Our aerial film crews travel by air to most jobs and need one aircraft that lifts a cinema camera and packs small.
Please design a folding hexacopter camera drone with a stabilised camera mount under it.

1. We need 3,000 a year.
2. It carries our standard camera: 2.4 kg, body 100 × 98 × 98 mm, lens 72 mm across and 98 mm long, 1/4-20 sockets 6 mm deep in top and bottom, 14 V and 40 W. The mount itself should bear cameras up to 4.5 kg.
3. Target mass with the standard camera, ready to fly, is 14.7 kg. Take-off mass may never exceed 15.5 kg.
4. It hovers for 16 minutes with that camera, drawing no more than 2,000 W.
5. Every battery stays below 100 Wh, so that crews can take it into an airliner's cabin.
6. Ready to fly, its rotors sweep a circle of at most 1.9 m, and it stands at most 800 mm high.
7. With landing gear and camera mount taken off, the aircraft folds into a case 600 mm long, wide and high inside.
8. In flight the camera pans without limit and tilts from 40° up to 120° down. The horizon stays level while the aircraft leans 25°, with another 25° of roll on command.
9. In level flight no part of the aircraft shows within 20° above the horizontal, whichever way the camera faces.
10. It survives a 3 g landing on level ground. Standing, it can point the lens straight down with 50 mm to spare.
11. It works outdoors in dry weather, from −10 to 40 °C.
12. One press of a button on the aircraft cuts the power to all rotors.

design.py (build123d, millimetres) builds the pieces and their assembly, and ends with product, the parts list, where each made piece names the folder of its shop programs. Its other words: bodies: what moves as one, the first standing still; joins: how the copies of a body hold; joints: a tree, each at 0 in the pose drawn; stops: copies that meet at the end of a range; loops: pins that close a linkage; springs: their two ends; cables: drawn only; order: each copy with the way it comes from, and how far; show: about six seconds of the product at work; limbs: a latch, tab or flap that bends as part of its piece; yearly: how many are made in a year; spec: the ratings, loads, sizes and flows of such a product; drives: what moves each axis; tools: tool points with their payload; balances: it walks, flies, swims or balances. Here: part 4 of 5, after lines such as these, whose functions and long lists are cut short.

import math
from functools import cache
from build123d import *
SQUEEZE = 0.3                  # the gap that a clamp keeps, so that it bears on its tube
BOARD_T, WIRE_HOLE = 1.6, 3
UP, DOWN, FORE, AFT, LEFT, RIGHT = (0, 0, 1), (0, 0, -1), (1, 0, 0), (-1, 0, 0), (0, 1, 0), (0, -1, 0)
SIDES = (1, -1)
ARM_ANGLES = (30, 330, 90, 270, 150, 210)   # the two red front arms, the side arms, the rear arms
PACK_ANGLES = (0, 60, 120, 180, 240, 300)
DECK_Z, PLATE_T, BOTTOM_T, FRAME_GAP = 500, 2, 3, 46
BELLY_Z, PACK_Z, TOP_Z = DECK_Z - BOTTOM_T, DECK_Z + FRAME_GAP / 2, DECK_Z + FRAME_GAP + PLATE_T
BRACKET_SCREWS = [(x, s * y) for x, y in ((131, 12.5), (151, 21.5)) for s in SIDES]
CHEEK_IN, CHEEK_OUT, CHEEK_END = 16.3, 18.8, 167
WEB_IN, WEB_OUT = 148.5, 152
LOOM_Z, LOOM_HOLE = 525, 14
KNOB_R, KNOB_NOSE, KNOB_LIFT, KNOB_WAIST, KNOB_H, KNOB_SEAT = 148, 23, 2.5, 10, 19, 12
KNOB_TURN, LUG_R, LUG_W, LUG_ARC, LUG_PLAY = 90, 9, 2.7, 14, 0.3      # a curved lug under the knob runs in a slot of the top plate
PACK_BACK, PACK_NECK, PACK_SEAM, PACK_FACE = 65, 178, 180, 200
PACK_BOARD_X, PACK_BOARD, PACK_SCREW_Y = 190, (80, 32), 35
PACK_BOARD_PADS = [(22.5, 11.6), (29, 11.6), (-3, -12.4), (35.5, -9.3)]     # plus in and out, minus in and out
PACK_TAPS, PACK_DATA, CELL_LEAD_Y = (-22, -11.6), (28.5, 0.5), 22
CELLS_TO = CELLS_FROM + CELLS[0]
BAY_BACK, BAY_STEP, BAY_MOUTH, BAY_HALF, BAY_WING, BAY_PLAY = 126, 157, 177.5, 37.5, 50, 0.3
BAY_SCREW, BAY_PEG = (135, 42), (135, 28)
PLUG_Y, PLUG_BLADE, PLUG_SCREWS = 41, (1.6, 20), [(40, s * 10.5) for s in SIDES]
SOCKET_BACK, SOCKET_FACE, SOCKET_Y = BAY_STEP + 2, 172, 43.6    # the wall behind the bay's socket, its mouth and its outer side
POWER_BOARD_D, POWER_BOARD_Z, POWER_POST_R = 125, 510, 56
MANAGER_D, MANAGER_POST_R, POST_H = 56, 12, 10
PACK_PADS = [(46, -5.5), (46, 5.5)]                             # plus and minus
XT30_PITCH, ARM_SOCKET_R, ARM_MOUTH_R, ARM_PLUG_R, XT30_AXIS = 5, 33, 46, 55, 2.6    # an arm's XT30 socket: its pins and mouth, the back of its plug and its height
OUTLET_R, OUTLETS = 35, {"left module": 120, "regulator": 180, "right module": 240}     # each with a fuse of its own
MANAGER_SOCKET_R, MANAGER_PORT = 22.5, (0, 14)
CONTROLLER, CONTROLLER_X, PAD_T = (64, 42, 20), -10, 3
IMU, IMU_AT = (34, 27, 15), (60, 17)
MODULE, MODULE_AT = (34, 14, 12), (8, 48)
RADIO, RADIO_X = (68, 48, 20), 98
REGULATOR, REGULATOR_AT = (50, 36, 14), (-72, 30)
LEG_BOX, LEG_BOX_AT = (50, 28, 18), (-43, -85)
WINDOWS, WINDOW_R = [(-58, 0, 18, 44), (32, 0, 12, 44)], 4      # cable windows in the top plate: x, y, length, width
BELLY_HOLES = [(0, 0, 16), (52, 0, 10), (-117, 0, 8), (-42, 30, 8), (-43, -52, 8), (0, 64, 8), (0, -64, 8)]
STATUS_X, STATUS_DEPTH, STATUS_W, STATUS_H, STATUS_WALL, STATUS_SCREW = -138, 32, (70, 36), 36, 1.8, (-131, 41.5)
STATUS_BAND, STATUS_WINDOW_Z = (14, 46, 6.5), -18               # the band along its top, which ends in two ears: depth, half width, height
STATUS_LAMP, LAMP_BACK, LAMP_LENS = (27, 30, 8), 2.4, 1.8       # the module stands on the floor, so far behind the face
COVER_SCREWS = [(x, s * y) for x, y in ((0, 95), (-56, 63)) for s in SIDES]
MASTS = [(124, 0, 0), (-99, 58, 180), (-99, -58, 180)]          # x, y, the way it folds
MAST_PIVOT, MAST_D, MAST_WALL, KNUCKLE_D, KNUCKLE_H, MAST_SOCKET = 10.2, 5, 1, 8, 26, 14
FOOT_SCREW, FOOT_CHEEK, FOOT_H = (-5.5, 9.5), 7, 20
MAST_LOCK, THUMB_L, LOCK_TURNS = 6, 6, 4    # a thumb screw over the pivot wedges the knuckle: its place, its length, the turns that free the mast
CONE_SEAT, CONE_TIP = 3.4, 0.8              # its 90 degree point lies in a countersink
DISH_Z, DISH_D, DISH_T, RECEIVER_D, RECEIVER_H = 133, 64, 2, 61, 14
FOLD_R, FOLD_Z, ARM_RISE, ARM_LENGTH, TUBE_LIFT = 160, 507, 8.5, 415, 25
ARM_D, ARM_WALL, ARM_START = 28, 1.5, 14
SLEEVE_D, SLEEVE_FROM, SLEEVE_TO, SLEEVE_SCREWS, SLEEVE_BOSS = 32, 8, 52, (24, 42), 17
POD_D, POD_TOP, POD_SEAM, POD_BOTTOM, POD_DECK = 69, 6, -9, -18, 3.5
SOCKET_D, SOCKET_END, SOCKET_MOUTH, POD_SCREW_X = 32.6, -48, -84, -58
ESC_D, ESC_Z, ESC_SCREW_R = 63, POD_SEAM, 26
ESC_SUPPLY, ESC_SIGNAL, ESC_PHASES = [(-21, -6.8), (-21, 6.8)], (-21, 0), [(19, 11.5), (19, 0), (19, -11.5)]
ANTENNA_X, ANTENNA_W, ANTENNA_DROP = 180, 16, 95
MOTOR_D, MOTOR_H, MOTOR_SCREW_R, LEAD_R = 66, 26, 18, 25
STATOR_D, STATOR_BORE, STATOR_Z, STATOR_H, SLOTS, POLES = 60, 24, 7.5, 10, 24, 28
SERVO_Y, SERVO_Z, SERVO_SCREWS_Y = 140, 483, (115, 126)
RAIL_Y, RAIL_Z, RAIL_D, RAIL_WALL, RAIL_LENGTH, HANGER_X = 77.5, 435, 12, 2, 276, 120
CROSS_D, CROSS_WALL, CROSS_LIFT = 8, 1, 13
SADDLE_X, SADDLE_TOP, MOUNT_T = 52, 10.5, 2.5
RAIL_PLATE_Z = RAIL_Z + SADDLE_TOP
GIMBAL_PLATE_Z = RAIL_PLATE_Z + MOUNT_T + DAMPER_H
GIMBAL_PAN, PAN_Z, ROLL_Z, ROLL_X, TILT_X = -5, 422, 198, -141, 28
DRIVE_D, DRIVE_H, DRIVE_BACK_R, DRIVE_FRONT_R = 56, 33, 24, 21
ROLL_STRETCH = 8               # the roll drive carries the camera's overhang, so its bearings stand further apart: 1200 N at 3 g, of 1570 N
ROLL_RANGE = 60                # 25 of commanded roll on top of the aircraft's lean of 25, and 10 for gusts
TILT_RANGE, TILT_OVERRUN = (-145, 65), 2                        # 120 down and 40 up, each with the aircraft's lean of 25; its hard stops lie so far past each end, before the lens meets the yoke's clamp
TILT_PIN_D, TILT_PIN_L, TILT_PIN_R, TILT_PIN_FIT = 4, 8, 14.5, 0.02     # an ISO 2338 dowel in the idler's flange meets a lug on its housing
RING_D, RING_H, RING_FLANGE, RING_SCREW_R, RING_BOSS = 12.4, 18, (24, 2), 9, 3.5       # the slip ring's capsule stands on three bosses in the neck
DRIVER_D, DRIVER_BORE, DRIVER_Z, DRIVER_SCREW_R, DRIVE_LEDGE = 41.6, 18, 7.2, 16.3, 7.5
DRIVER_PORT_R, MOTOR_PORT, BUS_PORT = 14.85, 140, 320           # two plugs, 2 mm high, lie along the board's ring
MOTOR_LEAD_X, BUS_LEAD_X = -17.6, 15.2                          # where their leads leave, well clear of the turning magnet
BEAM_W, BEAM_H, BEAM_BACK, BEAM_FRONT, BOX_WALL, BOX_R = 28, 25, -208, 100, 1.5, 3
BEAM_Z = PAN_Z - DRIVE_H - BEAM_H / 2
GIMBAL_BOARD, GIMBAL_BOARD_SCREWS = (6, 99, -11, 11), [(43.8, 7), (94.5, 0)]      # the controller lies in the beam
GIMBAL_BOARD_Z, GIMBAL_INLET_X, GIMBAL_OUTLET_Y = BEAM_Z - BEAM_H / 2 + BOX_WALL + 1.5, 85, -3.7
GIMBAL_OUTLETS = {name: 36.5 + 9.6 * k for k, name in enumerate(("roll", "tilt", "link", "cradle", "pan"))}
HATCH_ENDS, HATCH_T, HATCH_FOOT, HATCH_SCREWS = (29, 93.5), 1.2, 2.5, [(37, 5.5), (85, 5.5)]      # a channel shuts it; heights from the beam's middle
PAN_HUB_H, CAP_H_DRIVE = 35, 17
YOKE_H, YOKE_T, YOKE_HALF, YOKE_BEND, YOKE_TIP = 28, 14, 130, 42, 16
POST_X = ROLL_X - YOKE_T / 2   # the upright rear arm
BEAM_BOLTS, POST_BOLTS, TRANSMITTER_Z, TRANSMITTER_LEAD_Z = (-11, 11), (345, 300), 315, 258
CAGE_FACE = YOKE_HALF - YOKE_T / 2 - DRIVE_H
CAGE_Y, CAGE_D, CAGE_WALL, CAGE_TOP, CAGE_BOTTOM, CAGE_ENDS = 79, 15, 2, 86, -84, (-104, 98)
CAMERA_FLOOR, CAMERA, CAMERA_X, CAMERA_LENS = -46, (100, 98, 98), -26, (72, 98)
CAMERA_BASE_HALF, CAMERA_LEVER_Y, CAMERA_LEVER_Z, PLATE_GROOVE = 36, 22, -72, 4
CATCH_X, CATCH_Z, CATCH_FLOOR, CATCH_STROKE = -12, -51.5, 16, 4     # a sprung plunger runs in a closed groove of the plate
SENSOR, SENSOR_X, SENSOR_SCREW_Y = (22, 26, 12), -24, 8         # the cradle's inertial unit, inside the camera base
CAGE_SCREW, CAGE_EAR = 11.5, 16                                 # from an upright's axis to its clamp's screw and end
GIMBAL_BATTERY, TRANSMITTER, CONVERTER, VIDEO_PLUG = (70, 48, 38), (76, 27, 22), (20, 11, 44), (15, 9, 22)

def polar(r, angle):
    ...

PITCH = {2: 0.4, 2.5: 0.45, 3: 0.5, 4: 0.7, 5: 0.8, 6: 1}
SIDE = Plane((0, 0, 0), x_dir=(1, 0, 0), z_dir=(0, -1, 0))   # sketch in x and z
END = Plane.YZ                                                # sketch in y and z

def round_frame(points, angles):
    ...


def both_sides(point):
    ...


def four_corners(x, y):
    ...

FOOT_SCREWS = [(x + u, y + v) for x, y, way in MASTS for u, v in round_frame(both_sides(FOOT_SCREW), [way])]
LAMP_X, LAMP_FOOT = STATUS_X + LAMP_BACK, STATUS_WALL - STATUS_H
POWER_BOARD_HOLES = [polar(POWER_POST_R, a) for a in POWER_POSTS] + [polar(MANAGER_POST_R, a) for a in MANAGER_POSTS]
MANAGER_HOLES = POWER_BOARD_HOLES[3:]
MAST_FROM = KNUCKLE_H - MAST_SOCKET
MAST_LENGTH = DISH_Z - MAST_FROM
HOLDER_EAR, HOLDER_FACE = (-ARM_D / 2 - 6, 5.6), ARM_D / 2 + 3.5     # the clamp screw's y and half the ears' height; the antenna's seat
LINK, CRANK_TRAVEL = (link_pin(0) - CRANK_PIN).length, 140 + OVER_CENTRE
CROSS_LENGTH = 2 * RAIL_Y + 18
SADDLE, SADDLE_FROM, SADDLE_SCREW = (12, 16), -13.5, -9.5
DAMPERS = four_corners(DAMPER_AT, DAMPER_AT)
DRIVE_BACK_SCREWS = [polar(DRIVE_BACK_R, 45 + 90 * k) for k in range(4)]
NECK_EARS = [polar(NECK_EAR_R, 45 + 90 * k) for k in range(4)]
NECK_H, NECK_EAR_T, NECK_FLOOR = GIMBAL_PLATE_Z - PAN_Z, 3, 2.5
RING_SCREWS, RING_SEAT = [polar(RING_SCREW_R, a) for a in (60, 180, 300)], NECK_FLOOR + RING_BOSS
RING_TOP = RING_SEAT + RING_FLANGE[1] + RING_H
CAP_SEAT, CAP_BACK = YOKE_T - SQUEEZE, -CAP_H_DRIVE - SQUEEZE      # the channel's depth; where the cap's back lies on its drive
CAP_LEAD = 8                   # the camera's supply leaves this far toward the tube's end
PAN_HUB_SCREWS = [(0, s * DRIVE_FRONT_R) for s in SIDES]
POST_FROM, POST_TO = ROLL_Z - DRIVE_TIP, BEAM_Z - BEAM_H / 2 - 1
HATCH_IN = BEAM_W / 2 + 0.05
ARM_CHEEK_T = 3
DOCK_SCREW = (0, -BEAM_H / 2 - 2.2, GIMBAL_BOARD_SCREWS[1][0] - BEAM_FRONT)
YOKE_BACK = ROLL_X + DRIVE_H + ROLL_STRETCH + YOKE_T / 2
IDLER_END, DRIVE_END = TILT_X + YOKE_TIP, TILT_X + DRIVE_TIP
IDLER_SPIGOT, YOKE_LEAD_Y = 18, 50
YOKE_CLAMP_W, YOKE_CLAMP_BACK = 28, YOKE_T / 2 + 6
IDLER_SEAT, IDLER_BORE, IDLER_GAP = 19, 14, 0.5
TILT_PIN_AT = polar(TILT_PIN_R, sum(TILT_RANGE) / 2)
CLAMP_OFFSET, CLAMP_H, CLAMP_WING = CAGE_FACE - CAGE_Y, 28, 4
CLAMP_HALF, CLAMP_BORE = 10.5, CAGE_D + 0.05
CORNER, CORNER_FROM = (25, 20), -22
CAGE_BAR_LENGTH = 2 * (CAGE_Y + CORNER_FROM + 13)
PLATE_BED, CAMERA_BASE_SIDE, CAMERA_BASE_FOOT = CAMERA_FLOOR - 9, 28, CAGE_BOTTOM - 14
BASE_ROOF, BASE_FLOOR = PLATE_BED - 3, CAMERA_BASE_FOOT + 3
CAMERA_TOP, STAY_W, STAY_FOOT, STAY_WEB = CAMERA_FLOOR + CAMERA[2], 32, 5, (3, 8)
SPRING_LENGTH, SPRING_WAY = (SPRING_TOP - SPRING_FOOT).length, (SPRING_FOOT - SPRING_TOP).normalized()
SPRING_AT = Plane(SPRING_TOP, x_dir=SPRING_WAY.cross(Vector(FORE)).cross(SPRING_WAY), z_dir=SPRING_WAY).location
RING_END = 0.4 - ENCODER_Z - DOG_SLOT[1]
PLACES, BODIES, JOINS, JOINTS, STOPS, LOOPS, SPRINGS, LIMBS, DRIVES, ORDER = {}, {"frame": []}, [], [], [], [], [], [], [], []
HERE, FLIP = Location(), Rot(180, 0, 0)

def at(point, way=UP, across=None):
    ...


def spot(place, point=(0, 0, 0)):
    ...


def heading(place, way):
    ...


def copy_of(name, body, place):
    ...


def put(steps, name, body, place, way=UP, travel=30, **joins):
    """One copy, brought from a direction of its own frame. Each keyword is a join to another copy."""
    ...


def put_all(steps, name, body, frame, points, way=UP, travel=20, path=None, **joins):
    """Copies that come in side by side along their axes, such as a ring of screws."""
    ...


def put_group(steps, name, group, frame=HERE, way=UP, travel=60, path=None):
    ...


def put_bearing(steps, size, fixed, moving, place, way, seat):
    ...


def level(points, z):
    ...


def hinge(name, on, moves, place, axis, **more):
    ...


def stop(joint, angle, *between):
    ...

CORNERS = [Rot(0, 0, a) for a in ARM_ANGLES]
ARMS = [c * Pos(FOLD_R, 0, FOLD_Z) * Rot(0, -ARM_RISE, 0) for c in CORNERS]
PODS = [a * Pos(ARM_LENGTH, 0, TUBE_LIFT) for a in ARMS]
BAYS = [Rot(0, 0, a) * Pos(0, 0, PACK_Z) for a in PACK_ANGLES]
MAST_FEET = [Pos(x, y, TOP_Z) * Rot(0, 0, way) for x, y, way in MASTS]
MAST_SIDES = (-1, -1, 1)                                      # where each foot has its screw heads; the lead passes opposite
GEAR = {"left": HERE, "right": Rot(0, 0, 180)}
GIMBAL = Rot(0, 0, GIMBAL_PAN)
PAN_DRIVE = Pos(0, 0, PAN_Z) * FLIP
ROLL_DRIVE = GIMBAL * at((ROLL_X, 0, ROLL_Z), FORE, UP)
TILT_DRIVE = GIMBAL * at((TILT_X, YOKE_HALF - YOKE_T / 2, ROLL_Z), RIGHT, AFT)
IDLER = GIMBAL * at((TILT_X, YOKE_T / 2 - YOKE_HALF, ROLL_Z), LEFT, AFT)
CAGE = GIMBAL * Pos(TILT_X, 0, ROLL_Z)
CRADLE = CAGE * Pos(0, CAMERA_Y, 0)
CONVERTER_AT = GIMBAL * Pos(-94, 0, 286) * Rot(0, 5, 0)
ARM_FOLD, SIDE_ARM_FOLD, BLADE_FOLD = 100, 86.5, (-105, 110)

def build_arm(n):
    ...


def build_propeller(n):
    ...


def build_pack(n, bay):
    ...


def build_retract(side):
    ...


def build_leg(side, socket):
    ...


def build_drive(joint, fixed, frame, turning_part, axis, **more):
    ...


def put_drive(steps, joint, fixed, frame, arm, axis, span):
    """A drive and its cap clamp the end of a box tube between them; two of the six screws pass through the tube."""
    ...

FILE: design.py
def build_cage():
    steps, base_steps, top_steps = [], [], []
    ends = {1: CAGE * Pos(0, CAGE_Y, 0), -1: CAGE * Pos(0, -CAGE_Y, 0) * FLIP}
    bar_at = lambda z: CAGE * at((0, -CAGE_BAR_LENGTH / 2, z), LEFT)
    bar = put(steps, "Cage bar", "tilt", bar_at(CAGE_BOTTOM))
    base = put(base_steps, "Camera base", "tilt", CRADLE)
    put(base_steps, "Cradle sensor", "tilt", CRADLE * Pos(SENSOR_X, 0, BASE_FLOOR), AFT)
    put_all(base_steps, "Screw M3x8", "tilt", CRADLE, level(both_sides((SENSOR_X, SENSOR_SCREW_Y)), CAMERA_BASE_FOOT), DOWN)
    put_group(steps, "camera base", base_steps, CRADLE, LEFT, 110)
    JOINS.append([base, bar, "clamp"])
    for s in SIDES:
        put(steps, "Base lever", "tilt", CRADLE * at((CAMERA_BASE_HALF, s * CAMERA_LEVER_Y, CAMERA_LEVER_Z), FORE, (0, -2, 1)), travel=55)
    top_bar = put(top_steps, "Cage bar", "tilt", bar_at(CAGE_TOP))
    put(top_steps, "Top stay", "tilt", CRADLE * Pos(0, STAY_W / 2, 0) * SIDE.location, travel=90)
    for s, end in ends.items():
        lower = put(steps, "Cage corner", "tilt", Pos(0, 0, CAGE_BOTTOM) * end, LEFT, glue=bar)
        upper = put(top_steps, "Cage corner", "tilt", Pos(0, 0, CAGE_TOP) * end, LEFT, glue=top_bar)
        upright = put(steps, "Cage upright", "tilt", CAGE * Pos(0, s * CAGE_Y, CAGE_ENDS[0]), UP, 50)
        put(steps, "Tilt clamp", "tilt", end * Pos(0, 0, -CLAMP_H / 2), (0, 0, s), 130, clamp=upright)
        JOINS.extend([corner, upright, "clamp"] for corner in (lower, upper))
        for z, way in zip(CAGE_ENDS, (DOWN, UP)):
            put(steps, "Tube plug", "tilt", CAGE * at((0, s * CAGE_Y, z), way), travel=15, press=upright)
        put_all(steps, "Screw M4x20", "tilt", CAGE, [(CLAMP_HALF, s * (CAGE_Y - CAGE_SCREW), 0), (CORNER[0] / 2, s * (CAGE_Y + CAGE_SCREW), CAGE_BOTTOM)], FORE, 25)
    put_group(steps, "top bar", top_steps, CAGE)
    for s in SIDES:
        put(steps, "Cage lever", "tilt", CAGE * at((CORNER[0] / 2, s * (CAGE_Y + CAGE_SCREW), CAGE_TOP), FORE, (0, -s, -1)))
    return steps

def build_gimbal():
    steps, yoke_steps, idler_steps, beam_steps, board_steps, dock_steps, neck_steps, camera_steps = [], [], [], [], [], [], [], []
    post = put(steps, "Rear arm", "pan", GIMBAL * Pos(POST_X, 0, 0))
    put(steps, "Grommet 10", "pan", ROLL_DRIVE, press=post)
    put_drive(steps, "roll", "pan", ROLL_DRIVE, post, UP, [-ROLL_RANGE, ROLL_RANGE])
    put(steps, "Video transmitter", "pan", GIMBAL * at((POST_X - YOKE_T / 2, 0, TRANSMITTER_Z), AFT, UP), glue=post)
    put(steps, "Grommet 6", "pan", GIMBAL * at((POST_X - YOKE_T / 2, 0, TRANSMITTER_LEAD_Z), AFT), press=post)

    yoke = put(yoke_steps, "Roll yoke", "roll", GIMBAL * Pos(0, 0, ROLL_Z))
    put(yoke_steps, "Grommet 10", "roll", GIMBAL * at((YOKE_BACK - YOKE_T / 2, 0, ROLL_Z), AFT), press=yoke)
    put(yoke_steps, "Grommet 6", "roll", GIMBAL * at((YOKE_BACK, YOKE_LEAD_Y, ROLL_Z - YOKE_H / 2), DOWN), press=yoke)
    housing = put(yoke_steps, "Idler housing", "roll", IDLER, glue=yoke)
    ring = put_bearing(yoke_steps, "6901", "roll", "tilt", IDLER * Pos(0, 0, IDLER_SEAT), UP, housing)
    idler = put(idler_steps, "Idler shaft", "tilt", IDLER, glue=ring)
    put(idler_steps, "Tilt pin", "tilt", IDLER * Pos(*TILT_PIN_AT, DRIVE_H - TILT_PIN_L), travel=15, press=idler)
    put_group(yoke_steps, "idler", idler_steps, IDLER, UP, 30)
    put(yoke_steps, "Yoke plug", "roll", GIMBAL * END.offset(IDLER_END).location * Pos(-YOKE_HALF, ROLL_Z, 0), glue=yoke)
    put_drive(yoke_steps, "tilt", "roll", TILT_DRIVE, yoke, UP, list(TILT_RANGE))
    put_group(steps, "yoke", yoke_steps, GIMBAL, FORE)
    put_all(steps, "Screw M3x6", "roll", GIMBAL, [(YOKE_BACK - YOKE_T / 2 + BOX_WALL, s * DRIVE_FRONT_R, ROLL_Z) for s in SIDES], FORE, 30)
    put(steps, "Yoke clamp", "roll", GIMBAL * Pos(YOKE_BACK, YOKE_CLAMP_W / 2, ROLL_Z) * SIDE.location, FORE)
    put_all(steps, "Screw M3x25", "roll", GIMBAL, [(YOKE_BACK + YOKE_CLAMP_BACK, 0, ROLL_Z + s * DRIVE_FRONT_R) for s in SIDES], FORE, 30)
    put_group(steps, "cage", build_cage(), GIMBAL, FORE, 80)
    for s in SIDES:
        put_all(steps, "Screw M3x8", "tilt", CAGE, [(x, s * (CAGE_FACE - CLAMP_WING), 0) for x in (-DRIVE_FRONT_R, DRIVE_FRONT_R)], (0, -s, 0))

    beam = put(beam_steps, "Pan beam", "pan", GIMBAL * Pos(0, 0, BEAM_Z))
    put(beam_steps, "Grommet 10", "pan", GIMBAL * Pos(0, 0, BEAM_Z + BEAM_H / 2), press=beam)
    put(beam_steps, "Oval grommet", "pan", GIMBAL * Pos(0, 0, BEAM_Z - BEAM_H / 2), DOWN, press=beam)
    put(beam_steps, "Beam plug", "pan", GIMBAL * at((BEAM_BACK, 0, BEAM_Z), AFT, LEFT), glue=beam)
    controller = put(board_steps, "Gimbal board", "pan", GIMBAL * Pos(0, 0, GIMBAL_BOARD_Z))
    put_all(board_steps, "Clinch nut", "pan", GIMBAL, level(GIMBAL_BOARD_SCREWS, GIMBAL_BOARD_Z), DOWN, press=controller)
    put_group(beam_steps, "gimbal board", board_steps, GIMBAL, FORE, 100)
    put_all(beam_steps, "Screw M3x6", "pan", GIMBAL, level(GIMBAL_BOARD_SCREWS[:1], BEAM_Z - BEAM_H / 2), DOWN)
    face = GIMBAL * at((BEAM_FRONT, 0, BEAM_Z), FORE, LEFT)
    dock = put(dock_steps, "Battery dock", "pan", face)
    put(dock_steps, "Dock connector", "pan", face, DOWN, glue=dock)
    put_group(beam_steps, "battery dock", dock_steps, GIMBAL, FORE, 30)
    put_all(beam_steps, "Screw M3x6", "pan", face, [DOCK_SCREW], RIGHT)
    put(beam_steps, "Gimbal battery", "pan", face, LEFT, 45, snap=dock)
    outer = BEAM_W / 2 + ARM_CHEEK_T
    for y, way in ((outer, DOWN), (-BEAM_W / 2, UP)):
        put(steps, "Arm cheek", "pan", GIMBAL * Pos(POST_X, y, 0) * SIDE.location, way)
    put_group(steps, "beam", beam_steps, GIMBAL)
    put_all(steps, "Cap screw M3x40", "pan", GIMBAL, [(POST_X, -outer, z) for z in POST_BOLTS], RIGHT, 45)
    put_all(steps, "Cap screw M4x40", "pan", GIMBAL, [(POST_X + BEAM_BOLTS[1], -outer, BEAM_Z)], RIGHT, 45)
    put(steps, "Arm lever", "pan", GIMBAL * at((POST_X + BEAM_BOLTS[0], -outer, BEAM_Z), RIGHT, (3, 0, 1)), travel=45)
    put(steps, "Video converter", "pan", CONVERTER_AT, LEFT)
    put(steps, "Video plug", "pan", CONVERTER_AT, DOWN, 10)
    put_all(steps, "Lock nut M3", "pan", GIMBAL, [(POST_X, outer, z) for z in POST_BOLTS], LEFT)
    put_all(steps, "Lock nut M4", "pan", GIMBAL, [(POST_X + x, outer, BEAM_Z) for x in BEAM_BOLTS], LEFT)

    put_group(steps, "pan drive", build_drive("pan", "frame", PAN_DRIVE, GIMBAL * PAN_DRIVE, DOWN, after={f"{side} crank": CRANK_TRAVEL for side in GEAR}))
    hub = GIMBAL * Pos(0, 0, PAN_Z - DRIVE_H - SQUEEZE)
    put(steps, "Pan hub", "pan", hub, DOWN, 35)
    put_all(steps, "Cap screw M3x40", "pan", hub, level(PAN_HUB_SCREWS, -PAN_HUB_H), DOWN, 45)
    # the slip ring's rotor lead is threaded down the shaft before its contacts go into their plug; its stator lead is plugged in before the neck is lowered
    put(neck_steps, "Gimbal neck", "frame", Pos(0, 0, GIMBAL_PLATE_Z))
    ring = [copy_of("Slip ring case", "frame", Pos(0, 0, PAN_Z)), copy_of("Slip ring core", "pan", GIMBAL * Pos(0, 0, PAN_Z))]
    neck_steps.append({"put": ring, "from": list(UP), "travel": 55})
    put_all(neck_steps, "Tapping screw 2.2x6.5", "frame", HERE, level(RING_SCREWS, PAN_Z + RING_SEAT + RING_FLANGE[1]), travel=45)
    put_group(steps, "neck", neck_steps, travel=30)
    put_all(steps, "Washer M3", "frame", HERE, level(DRIVE_BACK_SCREWS, GIMBAL_PLATE_Z))
    put_all(steps, "Cap screw M3x50", "frame", HERE, level(DRIVE_BACK_SCREWS, GIMBAL_PLATE_Z + 0.5), travel=60)
    # all six leads are plugged in through the beam's window, which is shut last
    put(steps, "Beam hatch", "pan", GIMBAL * Pos(0, 0, BEAM_Z), travel=15)
    for s in SIDES:
        put_all(steps, "Screw M2.5x5", "pan", GIMBAL, [(x, s * (HATCH_IN + HATCH_T), BEAM_Z + z) for x, z in HATCH_SCREWS], (0, s, 0))

    put(camera_steps, "Camera plate", "tilt", CRADLE)
    put(camera_steps, "Camera", "tilt", CRADLE * Pos(CAMERA_X, 0, CAMERA_FLOOR))
    put_all(camera_steps, "Camera screw", "tilt", CRADLE, [(CAMERA_X, 0, PLATE_BED + PLATE_GROOVE)], DOWN)
    put_group(steps, "camera", camera_steps, GIMBAL, FORE, 140)
    put_all(steps, "Set screw M4x8", "tilt", CRADLE, [(20, -27.9, PLATE_BED + 3.5)], RIGHT)
    put_all(steps, "Camera screw", "tilt", CRADLE, [(CAMERA_X, 0, CAMERA_TOP + STAY_FOOT)])
    seat = CRADLE * at((CATCH_X, CAMERA_BASE_SIDE, CATCH_Z), LEFT, FORE)
    barrel, pin = copy_of("Catch body", "tilt", seat), copy_of("Catch pin", "catch", seat)
    steps.append({"put": [barrel, pin], "from": heading(seat, UP), "travel": 15})
    JOINTS.append({"name": "catch", "type": "slide", "on": "tilt", "moves": "catch", "at": spot(seat), "axis": heading(seat, UP), "range": [0, CATCH_STROKE], "holds_by": [barrel, pin]})
    return steps


def build_payload():
    steps, crosses = [], []
    for s in SIDES:
        rail_steps, line = [], Pos(0, s * RAIL_Y, RAIL_Z)
        rail = put(rail_steps, "Rail", "frame", line * END.offset(-RAIL_LENGTH / 2).location)
        hangers = []
        for e in SIDES:
            saddle = line * Pos(e * SADDLE_X, 0, 0) * Rot(0, 0, 90 - 90 * s)      # its screw's head lies outward
            put(rail_steps, "Rail saddle", "frame", saddle, (e * s, 0, 0), 100, clamp=rail)
            put_all(rail_steps, "Screw M3x16", "frame", saddle, [(0, SADDLE[1] / 2, SADDLE_SCREW)], LEFT)
            hangers.append(put(rail_steps, "Rail hanger", "frame", line * Pos(e * HANGER_X, 0, 0), (e, 0, 0), glue=rail))
            put(rail_steps, "Rail cap", "frame", line * at((e * RAIL_LENGTH / 2, 0, 0), (e, 0, 0)), press=rail)
        put_group(steps, f"{'left' if s > 0 else 'right'} rail", rail_steps, way=RIGHT)
        crosses = crosses or put_all(steps, "Cross tube", "frame", HERE, [(e * HANGER_X, CROSS_LENGTH / 2, RAIL_Z + CROSS_LIFT) for e in SIDES], RIGHT, 30)
        JOINS.extend([cross, hanger, "glue"] for cross, hanger in zip(crosses, hangers))
    put(steps, "Rail plate", "frame", Pos(0, 0, RAIL_PLATE_Z), travel=70)
    put_all(steps, "Screw M3x6", "frame", HERE, level(four_corners(SADDLE_X, RAIL_Y), RAIL_PLATE_Z + MOUNT_T))
    put_all(steps, "Damper", "frame", HERE, level(DAMPERS, RAIL_PLATE_Z + MOUNT_T))
    put_all(steps, "Screw M3x6", "frame", HERE, level(DAMPERS, RAIL_PLATE_Z), DOWN)
    carrier = put(steps, "Gimbal plate", "frame", Pos(0, 0, GIMBAL_PLATE_Z))
    put_all(steps, "Clinch nut", "frame", HERE, level(NECK_EARS, GIMBAL_PLATE_Z + MOUNT_T), press=carrier)     # laminate takes the broaching kind
    put_all(steps, "Screw M3x6", "frame", HERE, level(DAMPERS, GIMBAL_PLATE_Z + MOUNT_T))
    put_group(ORDER, "payload frame", steps, way=DOWN)
    put_all(ORDER, "Screw M3x8", "frame", HERE, level(four_corners(HANGER_X, RAIL_Y), DECK_Z), travel=55)


def build_boards():
    steps, top = [], POWER_BOARD_Z + BOARD_T
    put(steps, "Power board", "frame", Pos(0, 0, POWER_BOARD_Z))
    put_all(steps, "Standoff", "frame", HERE, level(MANAGER_HOLES, top))
    put_all(steps, "Screw M3x6", "frame", HERE, level(MANAGER_HOLES, POWER_BOARD_Z), DOWN)
    put(steps, "Management board", "frame", Pos(0, 0, top + POST_H))
    put_all(steps, "Screw M3x6", "frame", HERE, level(MANAGER_HOLES, top + POST_H + BOARD_T))
    put_group(ORDER, "boards", steps)
    put_all(ORDER, "Screw M3x6", "frame", HERE, level(POWER_BOARD_HOLES[:3], top))


def build_mast(n, foot):
    mast, steps, pivot = f"mast {n}", [], MAST_FEET[n - 1] * Pos(0, 0, MAST_PIVOT)
    knuckle = put(steps, "Mast knuckle", mast, pivot)
    rod = put(steps, "Mast", mast, pivot * Pos(0, 0, MAST_FROM), glue=knuckle)
    top = Pos(*spot(pivot, (0, 0, DISH_Z)))
    dish = put(steps, "Receiver dish", mast, top, glue=rod)
    put(steps, "GNSS receiver", mast, top * Pos(0, 0, DISH_T), glue=dish)
    put_group(ORDER, mast, steps)
    side, lock = MAST_SIDES[n - 1], f"mast {n} lock"
    put_all(ORDER, "Screw M3x20", "frame", pivot, [(0, side * FOOT_CHEEK, 0)], (0, side, 0), 22)
    put_all(ORDER, "Lock nut M3", "frame", pivot, [(0, -side * FOOT_CHEEK, 0)], (0, -side, 0), 8)
    seat = pivot * at((0, side * ((KNUCKLE_D - CONE_SEAT + CONE_TIP) / 2 + THUMB_L), MAST_LOCK), (0, side, 0))     # its head stays clear of the cheek
    thumb = put(ORDER, "Thumb screw", lock, seat, travel=10)
    JOINTS.append({"name": lock, "type": "screw", "on": "frame", "moves": lock, "at": spot(seat), "axis": heading(seat, UP), "pitch": PITCH[3], "range": [0, 360 * (THUMB_L / PITCH[3] + 1)], "comes_out": True})
    hinge(mast, "frame", mast, pivot, LEFT, range=[0, 90], after={lock: 360 * LOCK_TURNS}, holds_by=[thumb, knuckle])
    for angle in (0, 90):
        stop(mast, angle, knuckle, foot)


def build_aircraft():
    # Every screw in a metal thread gets medium thread locker. "glue" is epoxy on tubes, retaining compound on bearings and foam tape under cased units
    bottom = put(ORDER, "Bottom plate", "frame", Pos(0, 0, BELLY_Z))
    put_all(ORDER, "Clinch nut", "frame", HERE, level(both_sides(STATUS_SCREW), DECK_Z), press=bottom)
    for d in (8, 10):
        put_all(ORDER, f"Grommet {d}", "frame", HERE, [(x, y, DECK_Z) for x, y, size in BELLY_HOLES if size == d], press=bottom)
    belly_screws = [p for a in ARM_ANGLES for p in round_frame(BRACKET_SCREWS[2:] if a % 180 == 90 else BRACKET_SCREWS, [a])]     # the retract units bring the others
    brackets = [put(ORDER, "Hinge bracket", "frame", c * Pos(0, 0, DECK_Z)) for c in CORNERS]
    put_all(ORDER, "Screw M3x8", "frame", HERE, level(belly_screws, BELLY_Z), DOWN)
    for corner, bracket in zip(CORNERS, brackets):
        put(ORDER, "Cable sleeve", "frame", corner * at((WEB_OUT, 0, LOOM_Z), FORE), press=bracket)
    put_all(ORDER, "Standoff", "frame", HERE, level(POWER_BOARD_HOLES[:3], DECK_Z))
    put_all(ORDER, "Screw M3x6", "frame", HERE, level(POWER_BOARD_HOLES[:3], BELLY_Z), DOWN)
    for name, (x, y) in (("Video radio", (RADIO_X, 0)), ("Regulator", REGULATOR_AT), ("Leg control box", LEG_BOX_AT)):
        put(ORDER, name, "frame", Pos(x, y, BELLY_Z) * Rot(0, 0, {"Video radio": 0, "Regulator": 180, "Leg control box": 270}[name]) * FLIP, glue=bottom)
    status_steps = []
    panel = put(status_steps, "Status panel", "frame", Pos(0, 0, BELLY_Z))
    lamp = copy_of("Status lamp", "frame", Pos(LAMP_X, 0, BELLY_Z + STATUS_WINDOW_Z))
    status_steps.append({"put": [lamp], "path": [[LAMP_LENS - 0.1, 0, 0], [0, 0, 40]]})
    JOINS.append([lamp, panel, "glue"])
    put_group(ORDER, "status panel", status_steps, way=DOWN)
    put_all(ORDER, "Screw M3x12", "frame", HERE, level(both_sides(STATUS_SCREW), BELLY_Z - STATUS_BAND[2]), DOWN)
    build_payload()
    sockets = [build_retract(side) for side in GEAR]
    build_boards()

    sleeves = []
    for n, frame in enumerate(ARMS, 1):
        steps, sleeve = build_arm(n)
        sleeves.append(sleeve)
        put_group(ORDER, f"arm {n}", steps, frame, FORE, 30)
        put_all(ORDER, "Screw M4x45", "frame", frame, [(0, CHEEK_OUT, 0)], LEFT, 47)
        put_all(ORDER, "Lock nut M4", "frame", frame, [(0, -CHEEK_OUT, 0)], RIGHT, 10)
    bays = []
    for n, frame in enumerate(BAYS, 1):
        steps = []
        bays.append(put(steps, "Battery bay", "frame", frame))
        put(steps, "Bay socket", "frame", frame, FORE)
        put_all(steps, "Cap screw M2x5", "frame", frame, [(BAY_STEP, *p) for p in PLUG_SCREWS], AFT, 8)
        put_group(ORDER, f"bay {n}", steps)

    steps = []
    top = put(steps, "Top plate", "frame", Pos(0, 0, TOP_Z - PLATE_T))
    put_all(steps, "Clinch nut", "frame", HERE, level(COVER_SCREWS, TOP_Z - PLATE_T), DOWN, press=top)
    for name, (x, y, _, _) in zip(("Rear edging", "Front edging"), WINDOWS):
        put(steps, name, "frame", Pos(x, y, TOP_Z), travel=10, press=top)
    feet = [put(steps, "Mast foot", "frame", foot) for foot in MAST_FEET]
    put_all(steps, "Foot screw, thread lock", "frame", HERE, level(FOOT_SCREWS, TOP_Z - PLATE_T), DOWN)
    put_group(ORDER, "top plate", steps)
    put_all(ORDER, "Plate screw, thread lock", "frame", HERE, level(round_frame(BRACKET_SCREWS, ARM_ANGLES), TOP_Z))
    put_all(ORDER, "Tapping screw 2.9x9.5", "frame", HERE, level(round_frame(both_sides(BAY_SCREW), PACK_ANGLES), TOP_Z))
    for n, (corner, frame, sleeve, bracket) in enumerate(zip(CORNERS, ARMS, sleeves, brackets), 1):
        seat, fold = corner * Pos(KNOB_R, 0, TOP_Z), f"arm {n} fold"
        gasket = put(ORDER, "Knob gasket", "frame", seat)
        knob = put(ORDER, "Lock knob", f"knob {n}", seat)
        put_all(ORDER, "Knob screw", "frame", seat, [(0, 0, KNOB_SEAT)], travel=30)
        hinge(f"knob {n}", "frame", f"knob {n}", seat, UP, range=[0, KNOB_TURN], holds_by=[gasket, knob])
        for angle in (0, KNOB_TURN):
            stop(f"knob {n}", angle, knob, top)
        over_leg = ARM_ANGLES[n - 1] % 180 == 90     # a side arm folds as far as the others once its leg is off; the legs stay on here
        hinge(fold, "frame", f"arm {n}", frame, LEFT, range=[0, SIDE_ARM_FOLD if over_leg else ARM_FOLD], after={f"knob {n}": KNOB_TURN}, holds_by=[knob, sleeve])
        stop(fold, 0, sleeve, bracket)
        if over_leg:
            stop(fold, SIDE_ARM_FOLD, f"Black pod cover-{n - 2}", f"Leg tube-{n - 2}")
        else:
            stop(fold, ARM_FOLD, sleeve, bottom)

    units = [("Flight controller", "Controller pad", (CONTROLLER_X, 0)), *[("Inertial unit", "Inertial pad", p) for p in both_sides(IMU_AT)]]
    for name, cushion, (x, y) in units:
        foam = put(ORDER, cushion, "frame", Pos(x, y, TOP_Z), glue=top)
        put(ORDER, name, "frame", Pos(x, y, TOP_Z + PAD_T), glue=foam)
    for x, y in both_sides(MODULE_AT):
        put(ORDER, "Power module", "frame", Pos(x, y, TOP_Z), glue=top)
    put(ORDER, "Top cover", "frame", Pos(0, 0, TOP_Z), travel=45)
    put_all(ORDER, "Screw M3x6", "frame", HERE, level(COVER_SCREWS, TOP_Z + 2), travel=30)
    for n, foot in enumerate(feet, 1):
        build_mast(n, foot)
    for side, socket in zip(GEAR, sockets):
        build_leg(side, socket)
    put_group(ORDER, "gimbal", build_gimbal(), way=DOWN)
    for s in SIDES:
        ears = [p for p in NECK_EARS if s * p[0] > 0]
        put_all(ORDER, "Screw M3x8", "frame", HERE, level(ears, GIMBAL_PLATE_Z - NECK_EAR_T), DOWN, path=[(0, 0, -50), (s * 250, 0, 0)])
    for n in range(1, len(ARMS) + 1):
        build_propeller(n)
    for n, bay in enumerate(bays, 1):
        build_pack(n, bay)


build_aircraft()


# ---------------------------------------------------------------- cables, hidden runs

# Rail      source                                   loads and their cables
# 44.4 V    six 22.2 V packs, three strings of two,  six speed controllers (8 A hovering, 25 A peak), each by a pair with an XT30 plug, and three leads to each motor.
#           15 A each hovering and 50 A at the peak, Three outlets, each with its own fuse: left power module, right power module, regulator
#           through 60 A plugs and a 60 A fuse
# 18 V      regulator, 3 A                           radio with its two antennas; leg control box
# 9 V       two power modules, 2 A each              flight controller, and over its CAN leads the inertial units, GNSS receivers, status lamp and
#                                                    management board; one signal lead to each speed controller
# 7.4 V     leg control box, 3 A a port              the two leg servos with their potentiometers
# 14.4 V    gimbal battery, 11 A at the peak         the gimbal board, which steadies the camera and has a fused 4 A socket with CAN for each of: the three drive boards
#                                                    (2.5 A peak, 3 A plugs) with their encoders; the cradle's inertial unit, and through it the camera (2.8 A); the video link.
#                                                    The slip ring's eight ways: two for each pole of the pan drive, two for its CAN, two for the aircraft's radio
# Stop: any pack's button, passed on by the management board, opens the switches of all six packs; the gimbal battery has its own. No brakes; each motor's bell is its fan.
# Heat: a sensor by the switches on each pack's board reports through the management board, and the flight controller eases thrust back towards hover.

CABLES = []
BLACK_LEAD, RED_LEAD, GREY_LEAD = "black rubber", "#a3281e plastic", "#c9cbcc plastic"


def on(body, frame, *points):
    return [(body, Vector(spot(frame, p))) for p in points]


def fixed(*points):
    return on("frame", HERE, *points)


def cable(d, finish, *stretches):
    """A cable through points, each with the direction that it takes between its neighbours."""
    way = [p for stretch in stretches for p in stretch]
    turns = [(b - a).normalized() for (_, a), (_, b) in zip(way[:1] + way, way[1:] + way[-1:])]
    CABLES.append({"d": d, "finish": finish, "through": [[body, [round(v, 2) for v in p], [round(v, 3) for v in t]] for (body, p), t in zip(way, turns)]})


POWER_TOP = POWER_BOARD_Z + BOARD_T
MANAGER_PLUGS = POWER_TOP + POST_H + BOARD_T + 3
CONTROLLER_Z = TOP_Z + PAD_T + 8
FRONT_PORT, REAR_PORT = (CONTROLLER_X + s * (CONTROLLER[0] / 2 - 4.5) for s in SIDES)
WEDGE = (66, 74, 84)           # where the cables lie one over the other between two packs
LOOP_R, LOOP_Z, LOOP_SHIFT = 112, 523, 4.5      # each arm lead makes a loose turn there, which gives the 30 mm that the fold takes


def between_packs(corner, z, inward=False):
    return on("frame", corner, *[(r, 0, z) for r in (WEDGE[::-1] if inward else WEDGE)])


def round_rim(angle, upward=True):
    """Past the power board's rim, from under it to over it."""
    points = [(*polar(r, angle), z) for r, z in ((56, 504), (63.5, 505.5), (65.4, 511), (63.5, 518), (57, 526))]
    return fixed(*(points if upward else points[::-1]))


def through_window(x, y):
    """From under the top plate to the flight controller's nearer socket."""
    port, back = (FRONT_PORT, 7) if x > 0 else (REAR_PORT, -8)
    return fixed((x, y, TOP_Z - 9), (x, y, TOP_Z), (x - back / 4, y, CONTROLLER_Z - 3), (port + back, 0.8 * y, CONTROLLER_Z), (port, 0.8 * y, CONTROLLER_Z))


def outlet(name):
    """Out of an upright plug on the power board."""
    return fixed(*[(*polar(OUTLET_R, OUTLETS[name]), POWER_TOP + z) for z in (12, 19)])


def loose_turn(n, radius, y, start):
    """A whole turn beside the packs, entered and left at its foot (start -90) or its top (90)."""
    ring = [polar(radius, start - math.copysign(45, start) * k) for k in range(9)]
    return on("frame", CORNERS[n - 1], *[(LOOP_R + u, y + LOOP_SHIFT * k / 8, LOOP_Z + v) for k, (u, v) in enumerate(ring)])


def into_arm(n, y, z):
    """Through the bracket's bush, in which it slides, and along the tube to the pod's throat."""
    return (on("frame", CORNERS[n - 1], (KNOB_R - 4, y, LOOM_Z + z + 1), (WEB_OUT + 1, y, LOOM_Z + z + 1))
            + on(f"arm {n}", ARMS[n - 1], (ARM_START, y, TUBE_LIFT + z - 2), (SLEEVE_TO, y, TUBE_LIFT + z), (ARM_LENGTH + POD_SCREW_X, y, TUBE_LIFT + z)))


def wire_arm(n):
    arm, corner, pod, board_top = f"arm {n}", CORNERS[n - 1], PODS[n - 1], ESC_Z + BOARD_T
    for (x, y), z, radius, s, finish in zip(ESC_SUPPLY, (514, 517.4), (18.6, 15.2), (-1, 1), (RED_LEAD, BLACK_LEAD)):
        cable(3, finish, on("frame", corner, *[(r, s * XT30_PITCH / 2, POWER_TOP + XT30_AXIS) for r in (ARM_MOUTH_R, ARM_PLUG_R)], (ARM_PLUG_R + 5, s * 1.8, (z + POWER_TOP + XT30_AXIS) / 2)), between_packs(corner, z)[:2],
              on("frame", corner, (92, -0.4, z - 6.5)), loose_turn(n, radius, 0, -90), on("frame", corner, (127, 4.8, z - 4.5), (135, 2.6 + 1.6 * s, 519.5 + 1.3 * s)), into_arm(n, 2 * s, -2),
              on(arm, pod, (-38, 0.7 * y, 0), (-28, 0.9 * y, 0), (x - 1.5, y, -3), (x, y, board_top)))
    x, y = WINDOWS[0][0] + 3 if ARM_ANGLES[n - 1] in (150, 210) else WINDOWS[1][0], math.copysign(20 if n in (3, 4) else 17, 180 - ARM_ANGLES[n - 1])
    cable(1.6, GREY_LEAD, through_window(x, y)[::-1], between_packs(corner, 534), on("frame", corner, (99, -0.8, 534.6)), loose_turn(n, 12, 0.4, 90), on("frame", corner, (126, 4.8, 533), (136, 1.5, 529.5)),
          into_arm(n, 0, 2), on(arm, pod, (-38, 0, 1), (-27, 0, 1), (ESC_SIGNAL[0] - 1.5, 0, -1), (*ESC_SIGNAL, board_top + 3)))
    for (x, y), (u, v) in zip(ESC_PHASES, ((-0.6, 1.9), (1.8, 0), (-0.6, -1.9))):
        cable(2, BLACK_LEAD, on(arm, pod, (x, y, board_top), (x + 2, 0.8 * y, -3), (LEAD_R + u, 1.3 * v, 1), (LEAD_R + u, v, POD_TOP), (LEAD_R + u, v, POD_TOP + STATOR_Z - 2)))

def wire_pack(n):
    bay, corner, face = BAYS[n - 1], Rot(0, 0, PACK_ANGLES[n - 1] + 30), PACK_BOARD_X
    for pad_at, z, d, finish in ((PACK_PADS[0], 526, 3.5, RED_LEAD), (PACK_PADS[1], 522.2, 3.5, BLACK_LEAD), (None, 529.2, 2, GREY_LEAD)):
        end = [(*pad_at, POWER_TOP)] if pad_at else [(MANAGER_SOCKET_R, 0, MANAGER_PLUGS)]
        over = [(pad_at[0] + 1, pad_at[1] + 3, z - 4), (50, 20, z)] if pad_at else [(MANAGER_SOCKET_R + 3, 2, z + 2), (42, 19, z + 1.5)]
        cable(d, finish, on("frame", bay, (SOCKET_BACK, PLUG_Y - 0.5, z - 525), *[(x, PLUG_Y - 0.5, z - PACK_Z - drop) for x, drop in ((BAY_STEP - 3, 2), (135, 0), (112, 0))]), between_packs(corner, z, True),
              on("frame", bay * Pos(0, 0, -PACK_Z), *over[::-1], *end))
    for (y, z), side, finish in ((PACK_BOARD_PADS[0], 1, RED_LEAD), (PACK_BOARD_PADS[2], -1, BLACK_LEAD)):
        cable(3.5, finish, on("frame", bay, (CELLS_TO, side * CELL_LEAD_Y, 1), (CELLS_TO + 5, side * CELL_LEAD_Y, 1), (face - 6, (3 * y + side * CELL_LEAD_Y) / 4, 0.75 * z), (face, y, z)))
    cable(2, GREY_LEAD, on("frame", bay, (CELLS_TO, -CELL_LEAD_Y, -2), (CELLS_TO + 5, -CELL_LEAD_Y, -2.3), (face - 3, *PACK_TAPS)))
    for (y, z), level_, d, finish, x in ((PACK_BOARD_PADS[1], 5, 3.5, RED_LEAD, face), (PACK_BOARD_PADS[3], -5, 3.5, BLACK_LEAD, face), (PACK_DATA, 0, 2, GREY_LEAD, face - 3)):
        cable(d, finish, on("frame", bay, (x, y, z), (face - 4.5, (y + PLUG_Y) / 2 - 1, 0.7 * z + 0.3 * level_), (PACK_SEAM + 2.5, PLUG_Y - 1.8, level_), (PACK_SEAM, PLUG_Y - 1.2, level_)))


def wire_avionics():
    under = BELLY_Z - 6
    for s in SIDES:
        x, y = IMU_AT[0] - IMU[0] / 2, s * IMU_AT[1]
        cable(2.4, BLACK_LEAD, fixed((x + 3.5, y, CONTROLLER_Z), (x - 4, 0.9 * y, CONTROLLER_Z + 2), (FRONT_PORT + 7, s * 8, CONTROLLER_Z + 2.5), (FRONT_PORT, s * 8, CONTROLLER_Z + 2.5)))
        x, y, z = MODULE_AT[0] - MODULE[0] / 2, s * MODULE_AT[1], TOP_Z + MODULE[2] / 2
        cable(2.4, RED_LEAD, outlet("left module" if s > 0 else "right module"), fixed((-26, s * 26, 539), (-44, s * 15, 540), (-53, s * 12, 543), (-56, s * 13, TOP_Z + 1), (-54, s * 24, z), (-36, s * 44, z), (x - 6, y + 1.5 * s, z), (x + 3.5, y + 1.5 * s, z)))
        cable(2, BLACK_LEAD, fixed((x + 3.5, y - 1.5 * s, z), (x - 6, y - 2 * s, z), (-36, s * 34, z + 4), (-49, s * 20, CONTROLLER_Z + 3), (REAR_PORT - 7, s * 9, CONTROLLER_Z + 3), (REAR_PORT, s * 8, CONTROLLER_Z + 3)))
    for n, ((x, y, way), foot) in enumerate(zip(MASTS, MAST_FEET), 1):
        side, top = -MAST_SIDES[n - 1], MAST_PIVOT + DISH_Z
        inside = [(109, 16, 2), (96, 11, 2), (80, 0, 2), (46, 0, 4), (FRONT_PORT + 8, 0, 9), (FRONT_PORT, 0, 9)] if x > 0 else \
                 [(u, side * v, z) for u, v, z in ((-93, 39.4, 2.2), (-85, 39, 2.2), (-70, 27, 6), (-54, 5, 9), (REAR_PORT, 3, 9))]
        cable(1.8, BLACK_LEAD, on(f"mast {n}", foot, *[(0, side * v, z) for v, z in ((15, top + DISH_T), (14, top - 2), (6.5, top - 8), (3.7, top - 20), (3.6, top - 30), (3.6, 62), (4.2, 48))]),
              on("frame", foot, (1, side * 11, 24), (2.5, side * 17, 9)), on("frame", Pos(0, 0, TOP_Z), *inside))
    cable(2.4, BLACK_LEAD, fixed((*MANAGER_PORT, MANAGER_PLUGS), (3, 13, 534), (20, 6, 537)), through_window(WINDOWS[1][0], 4)[1:])

    radio, regulator, box = (RADIO_X - RADIO[0] / 2 + 3.5, BELLY_Z - RADIO[2] / 2), (REGULATOR_AT[0] + REGULATOR[0] / 2 - 3.5, BELLY_Z - REGULATOR[2] / 2), \
        (LEG_BOX_AT[1] + LEG_BOX[0] / 2 - 3.5, BELLY_Z - LEG_BOX[2] / 2)
    cable(2.4, BLACK_LEAD, fixed((radio[0], 0, radio[1]), (58, 0, radio[1] + 1), (52, 0, BELLY_Z), (51, -6, 504)), round_rim(-18), through_window(WINDOWS[1][0], -4))
    cable(2.4, RED_LEAD, outlet("regulator"), fixed((-43, 8, 535.5)), round_rim(162, False), fixed((-46, 27, 504), (-42, 30, BELLY_Z + 1), (-42, 30, regulator[1] + 2), (regulator[0], 30, regulator[1])))
    cable(2.4, RED_LEAD, fixed((regulator[0], 24, regulator[1]), (-38, 24, under), (0, 16, under), (54, 6, under - 2), (radio[0], 5, radio[1])))
    cable(2.4, RED_LEAD, fixed((regulator[0], 36, regulator[1]), (-38, 36, under - 4), (-30, 0, under - 4), (-47, -48, box[1]), (-47, box[0], box[1])))
    cable(1.8, BLACK_LEAD, fixed((-44, box[0], box[1] + 1), (-43.5, -54, box[1] + 3), (-43, -52, BELLY_Z), (-43, -51.5, DECK_Z + 2), (-44, -44, 504)), round_rim(222), through_window(WINDOWS[0][0] + 3, -8))
    cable(1.8, BLACK_LEAD, fixed((LAMP_X + STATUS_LAMP[2], 0, BELLY_Z - 15), (-121, 0, BELLY_Z - 12), (-117.5, 0, BELLY_Z - 1), (-116.5, 0, DECK_Z + 1.5), (-109, -2, 502.2), (-75, -18, 502)), round_rim(198)[1:], through_window(WINDOWS[0][0] + 3, -2))
    for side, s, n in zip(GEAR, SIDES, (3, 4)):
        start = [(-41, -48, box[1] - 2), (-24, 0, under - 8), (-6, 62, under - 4)] if s > 0 else [(-37, -53, box[1] - 1), (-20, -52, under - 4), (-6, -66, under - 4)]
        cable(2.4, BLACK_LEAD, fixed((-40 - s, box[0], box[1] - 1), *start, (-5, s * 96, SERVO_Z), (-5, s * (SERVO_Y - 30), SERVO_Z)))
        collar, belly = ARMS[n - 1] * Pos(ANTENNA_X, 0, TUBE_LIFT), TUBE_LIFT - ARM_D / 2 - 1
        cable(1.4, BLACK_LEAD, on(f"arm {n}", collar, (0, HOLDER_FACE + 2, -26), (-4, HOLDER_FACE + 2, -21), (-11, HOLDER_FACE + 1, -18), (-19, 11, -15), (-34, 0, -ARM_D / 2 - 1)),
              on(f"arm {n}", ARMS[n - 1], (SLEEVE_TO + 14, 0, belly), (SLEEVE_TO - 4, 0, belly - 2.6), (14, 0, belly - 2.6), (6, 0, belly - 2.2)),
              on("frame", CORNERS[n - 1], (WEB_OUT + 3, 0, LOOM_Z - 4), (KNOB_R - 4, 0, LOOM_Z - 4), (136, -3, 514), *[(120 + u, -4.5 - 0.3 * k, 511 + v) for k, (u, v) in enumerate(polar(8, -90 - 60 * k) for k in range(7))],
                 (92, -3, 502.5), (72, 0, 504), (64.5, 0, BELLY_Z + 3), (63.5, 0, BELLY_Z - 1), (60, -4 * s, under + 2)),
              fixed((48, s * 18, under), (radio[0], s * 9, radio[1])))
        hip, pull = GEAR[side] * SPRING_AT, SPRING_LENGTH - 36
        cable(1.8, RED_LEAD, on(f"{side} leg", hip, *[(1.5 + 5 + u, 0, pull + 1.6 * v) for u, v in (polar(5, 180 + a) for a in range(10, 360, 48))]))   # the spring's pull loop


def into_drive(body, frame):
    """Through a drive's back, and along its board to the bus plug."""
    plug = DRIVER_Z - BOARD_T - 1.3
    return on(body, frame, (BUS_LEAD_X, 0, -2), *[(*polar(DRIVER_PORT_R, a), z) for a, z in ((8, 2.2), (21, plug - 0.2), (354 - BUS_PORT, plug))])


def down_the_arm(name, y, mouth, lane):
    """From the gimbal board along the beam, in waves that let the rear arm slide, and down that arm ahead of its bolts."""
    x, top = GIMBAL_OUTLETS[name], GIMBAL_BOARD_Z + BOARD_T
    waves = [(8 - 29 * k, y, BEAM_Z + 7.5 * (-1) ** k) for k in range(5)]
    return on("pan", GIMBAL, (x, GIMBAL_OUTLET_Y, top + 8.5), (x - 1.5, GIMBAL_OUTLET_Y, top + 12), (x - 9, y, BEAM_Z + 8.5), *waves, (POST_X + 24, (y + mouth[1]) / 2, BEAM_Z - 2),
              (POST_X + 8 + mouth[0], mouth[1], BEAM_Z - 7.5 - mouth[0] / 2), (POST_X + 2 + mouth[0], mouth[1], POST_TO - 1), (POST_X + 3.6, lane, POST_BOLTS[0] + 4), (POST_X + 3.6, lane, POST_BOLTS[1] - 4))


def wire_gimbal():
    plug = DRIVER_Z - BOARD_T - 1
    for body, frame, more in (("frame", PAN_DRIVE, 0), ("pan", ROLL_DRIVE, ROLL_STRETCH), ("roll", TILT_DRIVE, 0)):
        cable(1.8, BLACK_LEAD, on(body, frame, *[(*polar(r, -MOTOR_PORT - a), z) for r, a, z in ((DRIVER_PORT_R, 6, plug), (16, 20, 3.2), (17.3, 35, 3.6))],
                                  (MOTOR_LEAD_X, 0, DRIVE_LEDGE), (MOTOR_LEAD_X, 0, 14.5 + more)))
    cable(2.4, BLACK_LEAD, fixed((RADIO_X - RADIO[0] / 2 + 3.5, -4, BELLY_Z - 11), (58, -2, 485), (62, 6, 475), (104, 14, 473), (134, 17, 474), (156, 18, 486), (184, 20, 493), (193, 20, 462),
                                 (177, 20, 424), (150, 12, 440), (128, 4, 464), (84, -12, 470), (48, -10, 480), (12, -1, 482), (-1, 0, GIMBAL_PLATE_Z), (-2, 0, PAN_Z + RING_TOP)))
    cable(2.4, BLACK_LEAD, on("frame", Pos(0, 0, PAN_Z), (2, 0, RING_TOP), (3, 0, RING_TOP + 7), (10, 0, RING_TOP + 13), (17, 0, RING_TOP + 6), (17, 0, 14)), into_drive("frame", PAN_DRIVE))
    top = GIMBAL_BOARD_Z + BOARD_T
    # the dock's leads and the slip ring's are long enough for their plugs to be lifted out of the window
    x = GIMBAL_INLET_X
    for s, finish in ((-1, RED_LEAD), (1, BLACK_LEAD)):
        cable(2, finish, on("pan", GIMBAL, (BEAM_FRONT - 2, 4 * s, BEAM_Z), (x + 8, 6 * s, BEAM_Z + 2), (x + 3, 9 * s, BEAM_Z + 7), (x - 6, 9 * s, BEAM_Z + 8.5), (x - 11, 6 * s, BEAM_Z + 9.5),
                            (x - 6, 3.5 * s, BEAM_Z + 9), (x - 1, 4 * s, top + 13), (x, 4 * s, top + 8.5)))
    x = GIMBAL_OUTLETS["pan"]
    cable(2.4, BLACK_LEAD, on("pan", GIMBAL, (x, GIMBAL_OUTLET_Y, top + 8.5), (x - 1.5, -3, top + 12), (x - 9, 0, BEAM_Z + 9), (30, 0, BEAM_Z + 9), (16, 0, BEAM_Z + 4), (5, 0, BEAM_Z + 6.5), (0.5, 0, BEAM_Z + 13),
                              (0, 0, PAN_Z + RING_END)))
    cable(2.4, BLACK_LEAD, down_the_arm("roll", -8.5, (-1, -3.2), -7), on("pan", GIMBAL, (POST_X + 1, -5, ROLL_Z + 44)), on("pan", ROLL_DRIVE, (BUS_LEAD_X + 10, 1.5, -10), (BUS_LEAD_X + 2, 0, -7.5)), into_drive("pan", ROLL_DRIVE))
    inner = YOKE_HALF - YOKE_BEND
    bend = [(YOKE_BACK + YOKE_BEND - u, inner + v, ROLL_Z + 4) for u, v in (polar(YOKE_BEND, a) for a in (0, 45, 90))]
    cable(2.4, BLACK_LEAD, down_the_arm("tilt", -4.5, (1.5, -1.2), -2.5), on("pan", GIMBAL, (POST_X + 3.6, -2.5, ROLL_Z + 56), (POST_X + 0.5, 2, ROLL_Z + 40), (POST_X - 2, 4.5, ROLL_Z + 20)), on("pan", ROLL_DRIVE, (4, -2, -7.5), (0, 0, -1), (0, 0, 9)),
          on("roll", GIMBAL, (YOKE_BACK - YOKE_T / 2, 0, ROLL_Z), (YOKE_BACK - 1, 4, ROLL_Z + 2), (YOKE_BACK + 1, DRIVE_FRONT_R, ROLL_Z + 7), *bend),
          on("roll", TILT_DRIVE, (BUS_LEAD_X + 12, 0, -9.5), (BUS_LEAD_X + 2, 0, -7.5)), into_drive("roll", TILT_DRIVE))
    # the loops that hang outside: the transmitter's supply, the video lead with its converter, and the cradle's supply
    rear, socket, lead = CAMERA_X - CAMERA[0] / 2, TRANSMITTER_Z - TRANSMITTER[0] / 2 + 3, TRANSMITTER_LEAD_Z
    cable(2.4, BLACK_LEAD, down_the_arm("link", 4.5, (1.5, 1.2), 2.5),
          on("pan", GIMBAL, (POST_X + 1.5, 2.5, lead + 16), (POST_X - 1.5, 0.5, lead + 3), (POST_X - 7, 0, lead), (POST_X - 15, -1, lead + 4), (POST_X - 18, -4, socket - 8), (POST_X - 18, -4, socket)))
    cable(3.5, BLACK_LEAD, on("pan", GIMBAL, (POST_X - 18, 3, socket), (POST_X - 19, 6, 268), (POST_X - 8, 22, 268), (POST_X + 28, 22, 340), (-96, 8, 356), (-88, 2, 346)),
          on("pan", CONVERTER_AT, (0, 0, CONVERTER[2] + 6), (0, 0, CONVERTER[2] - 1)))
    # 240 mm of video lead: at the ends of tilt and roll its ends are 199 mm apart
    cable(4, BLACK_LEAD, on("pan", CONVERTER_AT, (0, 0, 1 - VIDEO_PLUG[2]), (0, 0, -32)), on("pan", GIMBAL, (-80, -12, 232), (-73, -30, 195), (-70, -38, 152), (-68, -22, 130)),
          on("tilt", CRADLE, (rear - 20, 2, -46), (rear - 20, 2, -14), (rear - 12, 0, 1), (rear, 0, 4)))
    way_out = [(0.5 - CAP_LEAD, 0, -8), (-CAP_LEAD, 0, -YOKE_T + 2), (-CAP_LEAD, 0, -YOKE_T - 1), (-CAP_LEAD, 0, CAP_BACK - 2)]
    port, port_z = SENSOR_X - SENSOR[0] / 2 + 3, BASE_FLOOR + SENSOR[2] / 2
    cable(3.5, BLACK_LEAD, down_the_arm("cradle", 8.5, (-1.2, 3), 8), on("pan", ROLL_DRIVE, (46, -7.5, -4), (30, -4, -4.5), (21, -4, -4.5), (12, -7, -5.5), (0, -7, -5.5), *way_out),
          on("pan", GIMBAL, (POST_X - 32, 0, 182), (POST_X - 44, 0, 160), (POST_X - 36, 0, 139), (POST_X - 12, 0, 134)),
          on("roll", GIMBAL, (-120, 14, 146), (-96, 44, 164), *[(YOKE_BACK, YOKE_LEAD_Y, ROLL_Z - YOKE_H / 2 + z) for z in (-3, 3)], (YOKE_BACK, YOKE_LEAD_Y + 12, ROLL_Z - 4),
             *[(x, y, ROLL_Z - 4) for x, y, _ in bend], (TILT_X - 24, YOKE_HALF + 1, ROLL_Z - 4), (TILT_X - 12, YOKE_HALF + 1, ROLL_Z - 4.5)),
          on("roll", TILT_DRIVE, (-3, 0, -8), *way_out[1:]), on("roll", GIMBAL, (30, 153, 186), (12, 146, 160), (-4, 108, 128)),
          on("tilt", CRADLE, (-30, 72, -86), (-50, 36, -88), (port - 17, 8, port_z), (port - 8, -3, port_z), (port, -3, port_z)))
    cable(3, BLACK_LEAD, on("tilt", CRADLE, (port, 3.5, port_z), (port - 8, 3.5, port_z + 1.5), (port - 22, 12, port_z + 12), (rear - 12, 24, -54), (rear - 12, 24, -34), (rear, 22, -28)))


for n in range(1, len(ARMS) + 1):
    wire_arm(n)
    wire_pack(n)
wire_avionics()
wire_gimbal()


def made(folder, material, finish):
    return {"folder": folder, "material": material, "finish": finish}


def thread(male, d, start, end):
    return {"male": male, "d": d, "pitch": PITCH.get(d, 1.27), "from": list(start), "to": list(end)}


def unit(name, material, finish, grams, *threads):
    return {"bought": name, "material": material, "finish": finish, "grams": grams, **({"threads": list(threads)} if threads else {})}


def carbon_tube(d, wall, length, grams, modulus=70):
    """Stock tube, cut to length. Its outer glass ply insulates the carbon from the aluminium seats; cross holes are drilled in a jig at assembly."""
    name = f"roll-wrapped carbon fibre tube {d} x {d - 2 * wall:g}, {length:g} long, modulus {modulus} GPa or more, outer glass ply"
    return unit(name, "carbon fibre", "#242629 plastic", grams)


PIECES = {
    "Bottom plate": made("bottom_plate", "aluminium 6061-T6", "#202124 anodised aluminium"),
    "Top plate": made("top_plate", "aluminium 6061-T6", "#202124 anodised aluminium"),
    "Hinge bracket": made("hinge_bracket", "aluminium 6063-T6", "#202124 anodised aluminium"),
    "Lock knob": made("lock_knob", "PA6-GF30", "#c8321f plastic"),
    "Knob gasket": made("knob_gasket", "rubber EPDM", "black rubber"),
    "Battery bay": made("battery_bay", "PC-ABS", "#1b1c1e plastic"),
    "Top cover": made("top_cover", "PC-ABS", "#34363c plastic"),
    "Status panel": made("status_panel", "PC-ABS", "#1b1c1e plastic"),
    "Power board": made("power_board", "FR4", "black plastic"),
    "Management board": made("management_board", "FR4", "black plastic"),
    "Controller pad": made("controller_pad", "foam", "black foam"),
    "Inertial pad": made("imu_pad", "foam", "black foam"),
    "Mast foot": made("mast_foot", "aluminium A380", "#1c1d1f paint"),
    "Mast knuckle": made("mast_knuckle", "aluminium 6061-T6", "#202124 anodised aluminium"),
    "Mast": carbon_tube(MAST_D, MAST_WALL, MAST_LENGTH, 2.4),
    "Receiver dish": made("receiver_dish", "PA6-GF30", "#1b1c1e plastic"),
    "Pack shell": made("pack_shell", "PC-ABS V0", "#1b1c1e plastic"),
    "Pack cap": made("pack_cap", "PC-ABS V0", "#2a2c30 plastic"),
    "Pack key": made("pack_key", "PC", "#e4e6e6 plastic"),
    "Pack latch": made("pack_latch", "PC-ABS V0", "#1b1c1e plastic"),
    "Pack board": made("pack_board", "FR4", "green plastic"),
    "Cell pad": made("cell_pad", "foam", "black foam"),
    "Swell pad": made("swell_pad", "foam", "black foam"),
    "Guard plate": made("guard_plate", "PC V0", "black plastic"),
    "Root sleeve": made("root_sleeve", "aluminium A380", "#1c1d1f paint"),
